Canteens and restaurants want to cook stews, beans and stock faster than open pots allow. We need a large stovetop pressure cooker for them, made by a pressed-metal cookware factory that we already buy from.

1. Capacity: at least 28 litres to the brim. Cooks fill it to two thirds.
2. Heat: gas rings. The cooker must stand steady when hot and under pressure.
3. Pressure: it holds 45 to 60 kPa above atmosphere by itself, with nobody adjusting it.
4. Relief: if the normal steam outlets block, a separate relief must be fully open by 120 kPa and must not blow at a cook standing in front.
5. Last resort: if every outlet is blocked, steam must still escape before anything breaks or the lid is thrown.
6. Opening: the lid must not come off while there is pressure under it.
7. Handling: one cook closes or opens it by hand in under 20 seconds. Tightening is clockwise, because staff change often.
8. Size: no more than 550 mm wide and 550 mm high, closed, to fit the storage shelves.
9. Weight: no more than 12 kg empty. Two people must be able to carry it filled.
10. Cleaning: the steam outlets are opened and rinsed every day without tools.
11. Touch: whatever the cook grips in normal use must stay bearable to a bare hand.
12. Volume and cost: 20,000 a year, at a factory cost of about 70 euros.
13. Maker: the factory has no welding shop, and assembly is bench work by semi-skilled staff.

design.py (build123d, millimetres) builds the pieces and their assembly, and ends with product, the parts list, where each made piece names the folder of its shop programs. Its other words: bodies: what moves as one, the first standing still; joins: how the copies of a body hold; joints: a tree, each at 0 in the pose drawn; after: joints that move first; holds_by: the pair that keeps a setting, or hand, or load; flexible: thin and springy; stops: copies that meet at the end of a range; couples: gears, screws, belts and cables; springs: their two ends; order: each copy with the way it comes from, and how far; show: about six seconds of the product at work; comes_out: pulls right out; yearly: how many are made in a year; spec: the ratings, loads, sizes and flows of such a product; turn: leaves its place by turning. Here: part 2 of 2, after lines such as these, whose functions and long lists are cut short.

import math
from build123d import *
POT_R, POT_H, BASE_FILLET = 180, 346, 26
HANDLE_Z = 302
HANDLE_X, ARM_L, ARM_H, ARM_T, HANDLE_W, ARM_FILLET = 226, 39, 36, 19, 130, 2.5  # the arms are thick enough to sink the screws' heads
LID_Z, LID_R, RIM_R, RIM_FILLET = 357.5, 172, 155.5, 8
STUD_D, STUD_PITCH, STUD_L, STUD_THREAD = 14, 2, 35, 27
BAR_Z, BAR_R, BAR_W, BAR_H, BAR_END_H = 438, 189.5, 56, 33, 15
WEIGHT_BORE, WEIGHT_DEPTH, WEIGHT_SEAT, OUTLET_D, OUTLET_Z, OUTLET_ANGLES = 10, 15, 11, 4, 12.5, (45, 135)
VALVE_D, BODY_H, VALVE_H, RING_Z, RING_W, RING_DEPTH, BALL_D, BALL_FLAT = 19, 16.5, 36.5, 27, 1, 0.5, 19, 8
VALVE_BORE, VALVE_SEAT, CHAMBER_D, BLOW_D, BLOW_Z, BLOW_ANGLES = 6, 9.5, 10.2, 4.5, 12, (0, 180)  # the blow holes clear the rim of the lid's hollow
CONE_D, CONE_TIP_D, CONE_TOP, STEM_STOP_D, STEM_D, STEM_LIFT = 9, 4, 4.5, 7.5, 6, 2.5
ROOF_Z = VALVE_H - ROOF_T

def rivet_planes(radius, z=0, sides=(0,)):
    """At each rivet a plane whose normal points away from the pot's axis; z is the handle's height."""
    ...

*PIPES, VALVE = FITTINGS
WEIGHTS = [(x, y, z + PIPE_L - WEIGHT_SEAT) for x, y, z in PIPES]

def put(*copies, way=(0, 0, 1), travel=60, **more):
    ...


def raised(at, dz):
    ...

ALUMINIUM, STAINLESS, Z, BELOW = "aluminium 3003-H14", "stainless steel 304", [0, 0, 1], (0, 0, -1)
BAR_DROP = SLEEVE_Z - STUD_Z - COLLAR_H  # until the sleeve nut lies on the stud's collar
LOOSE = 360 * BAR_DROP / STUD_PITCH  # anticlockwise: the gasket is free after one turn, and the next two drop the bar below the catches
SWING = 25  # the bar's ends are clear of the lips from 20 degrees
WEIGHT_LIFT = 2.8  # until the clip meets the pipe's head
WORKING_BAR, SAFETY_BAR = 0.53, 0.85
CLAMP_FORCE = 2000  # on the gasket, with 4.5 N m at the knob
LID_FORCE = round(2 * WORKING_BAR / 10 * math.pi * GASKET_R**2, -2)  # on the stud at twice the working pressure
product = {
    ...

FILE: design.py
    "joints": [
        # The loose lid is turned by its bar until that is clear of the lips, and lifted off by its knob
        {"name": "lid", "type": "turn-slide", "on": "pot", "moves": "lid", "at": [0, 0, LID_Z], "axis": Z, "range": {"slide": [0, 100], "turn": [-SWING, 0]},
         "comes_out": True, "holds_by": "hand", "after": {"knob": LOOSE, "lid.turn": -SWING}},
        {"name": "bar", "type": "slide", "on": "lid", "moves": "bar", "at": [0, 0, BAR_Z], "axis": Z, "range": [-BAR_DROP, 0]},
        # At 0 the rising force of the gasket stops the hand; with the lid off, the nut can be run off the stud for washing
        {"name": "knob", "type": "hinge", "on": "bar", "moves": "knob", "at": [0, 0, BAR_Z], "axis": Z, "range": [0, LOOSE]},
        # Each weight also turns freely, and a pull of 5 to 15 N takes it off over its clip
        *[{"name": f"weight {k}", "type": "slide", "on": "lid", "moves": f"weight {k}", "at": list(at), "axis": Z, "range": [0, WEIGHT_LIFT], "holds_by": "load"} for k, at in enumerate(WEIGHTS, 1)],
        {"name": "safety valve", "type": "slide", "on": "lid", "moves": "stem", "at": list(VALVE), "axis": Z, "range": [0, STEM_LIFT]},
    ],
    # Turned clockwise, the sleeve nut climbs the fixed left-hand stud; the thread locks itself, and the gasket keeps it loaded.
    # In the last turn the bar stays against the lips, and it is the lid that moves, down into the gasket
    "couples": [{"follows": "bar", "drive": "knob", "ratio": -STUD_PITCH / 360, "left": True, "between": ["Stud-1", "Sleeve nut-1"]}],
    "stops": [
        {"joint": "lid.turn", "at": 0, "between": ["Clamp bar-1", "Bracket-1"]},
        {"joint": "knob", "at": 0, "between": ["Clamp bar-1", "Bracket-2"]},
        {"joint": "knob", "at": LOOSE, "between": ["Sleeve nut-1", "Stud-1"]},
        *[{"joint": f"weight {k}", "at": at, "between": [f"{name}-{k}", f"Vent pipe-{k}"]} for k in (1, 2) for at, name in ((0, "Needle"), (WEIGHT_LIFT, "Weight clip"))],
        {"joint": "safety valve", "at": 0, "between": ["Valve stem-1", "Valve body-1"]},
        {"joint": "safety valve", "at": STEM_LIFT, "between": ["Valve stem-1", "Valve bonnet-1"]},
    ],
    "springs": [{"copy": "Valve spring-1", "from": ["stem", raised(VALVE, VALVE_SEAT + CONE_TOP)], "to": ["lid", raised(VALVE, ROOF_Z)]}],
    "order": [
        put("Pot-1"),
        *[put(f"{name}-{k}", way=(way, 0, 0)) for name in ("Bracket", "Handle support") for k, way in ((1, 1), (2, -1))],
        *[put(f"Rivet-{k}", way=-plane.z_dir, travel=25) for k, plane in enumerate(rivet_planes(1, 0, (0, 180)), 1)],  # from inside, so that each is closed on the steel support
        put("Handle-1", way=(1, 0, 0)), put("Handle-2", way=(-1, 0, 0)),
        put("Handle screw-1", "Handle screw-4", way=(0, 1, 0), travel=15), put("Handle screw-2", "Handle screw-3", way=(0, -1, 0), travel=15),
        {"group": "safety valve", "steps": [put(f"{name}-1") for name in ("Valve body", "Valve stem", "Valve spring", "Valve bonnet", "Red ball")]},
        {"group": "clamp", "steps": [put(f"{name}-1") for name in ("Sleeve nut", "Thrust washer", "Clamp bar", "Knob", "Knob screw")]},
        *[{"group": f"needle {k}", "steps": [put(f"Needle-{k}"), put(f"Weight cap-{k}")]} for k in (1, 2)],  # the cap is moulded on
        *[{"group": f"regulator {k}", "steps": [put(f"Weight-{k}"), put(f"Weight clip-{k}", way=BELOW), put(f"@needle {k}")]} for k in (1, 2)],
        {"group": "lid", "steps": [
            put("Lid-1"), put("Centre plate-1"), put("Stud-1"), put("Stud seal-1", way=BELOW), put("Cap nut-1", way=BELOW),
            put("Valve seal-1", "Valve seal-2", "Valve seal-3"), put("Vent pipe-1", "Vent pipe-2"), put("@safety valve"),
            put("Strainer nut-1", "Strainer nut-2", "Strainer nut-3", way=BELOW), put("Strainer cap-1", "Strainer cap-2", "Strainer cap-3", way=BELOW), put("@clamp"), put("Gasket-1", way=BELOW), put("@regulator 1"), put("@regulator 2")]},
        put("@lid", travel=100, turn={"at": [0, 0, 0], "axis": Z, "angle": -SWING}),  # with the knob backed off, which is then tightened
    ],
    "spec": {
        "size": [488, 360, 483],
        "grams": 10400,
        "work": [{"drive": "knob", "by": "hand", "out": "bar", "travel": BAR_DROP, "newtons": CLAMP_FORCE}],
        "loads": [{"in": "Pot-1", "bar": WORKING_BAR}, {"in": "Lid-1", "bar": WORKING_BAR}, {"on": "Stud-1", "newtons": LID_FORCE, "way": Z}, {"joint": "knob", "newton_metres": 10},
                  *[{"on": f"Handle-{k}", "newtons": 300, "way": Z, "at": [way * HANDLE_X, 0, HANDLE_Z]} for k, way in ((1, 1), (2, -1))]],
        "flows": [
            *[{"of": "steam", "bar": WORKING_BAR, "in": [0, 0, POT_H / 2], "out": [x + WEIGHT_BORE / 2 - 1, y, z + OUTLET_Z + 1.5], "open": {f"weight {k}": WEIGHT_LIFT}, "shut": {f"weight {k}": 0}, "bore": 3}
              for k, (x, y, z) in enumerate(WEIGHTS, 1)],
            {"of": "steam", "bar": SAFETY_BAR, "in": [0, 0, POT_H / 2], "out": list((Pos(VALVE) * Rot(0, 0, BLOW_ANGLES[0]) * Pos(VALVE_D / 2 - 1, 0, BLOW_Z)).position),
             "open": {"safety valve": STEM_LIFT}, "shut": {"safety valve": 0}, "bore": 3},
        ],
    },
    "show": [
        {"move": {"weight 1": 2.5, "weight 2": 2.5}, "seconds": 0.4},
        {"move": {"weight 1": 0, "weight 2": 0, "safety valve": STEM_LIFT}, "seconds": 0.4},
        {"move": {"safety valve": 0, "knob": LOOSE}, "seconds": 1.2},
        {"move": {"lid.turn": -SWING}, "seconds": 0.6},
        {"move": {"lid.slide": 100}, "seconds": 1},
        {"move": {"lid.slide": 0}, "seconds": 1},
        {"move": {"lid.turn": 0}, "seconds": 0.6},
        {"move": {"knob": 0}, "seconds": 1.2},
    ],
}
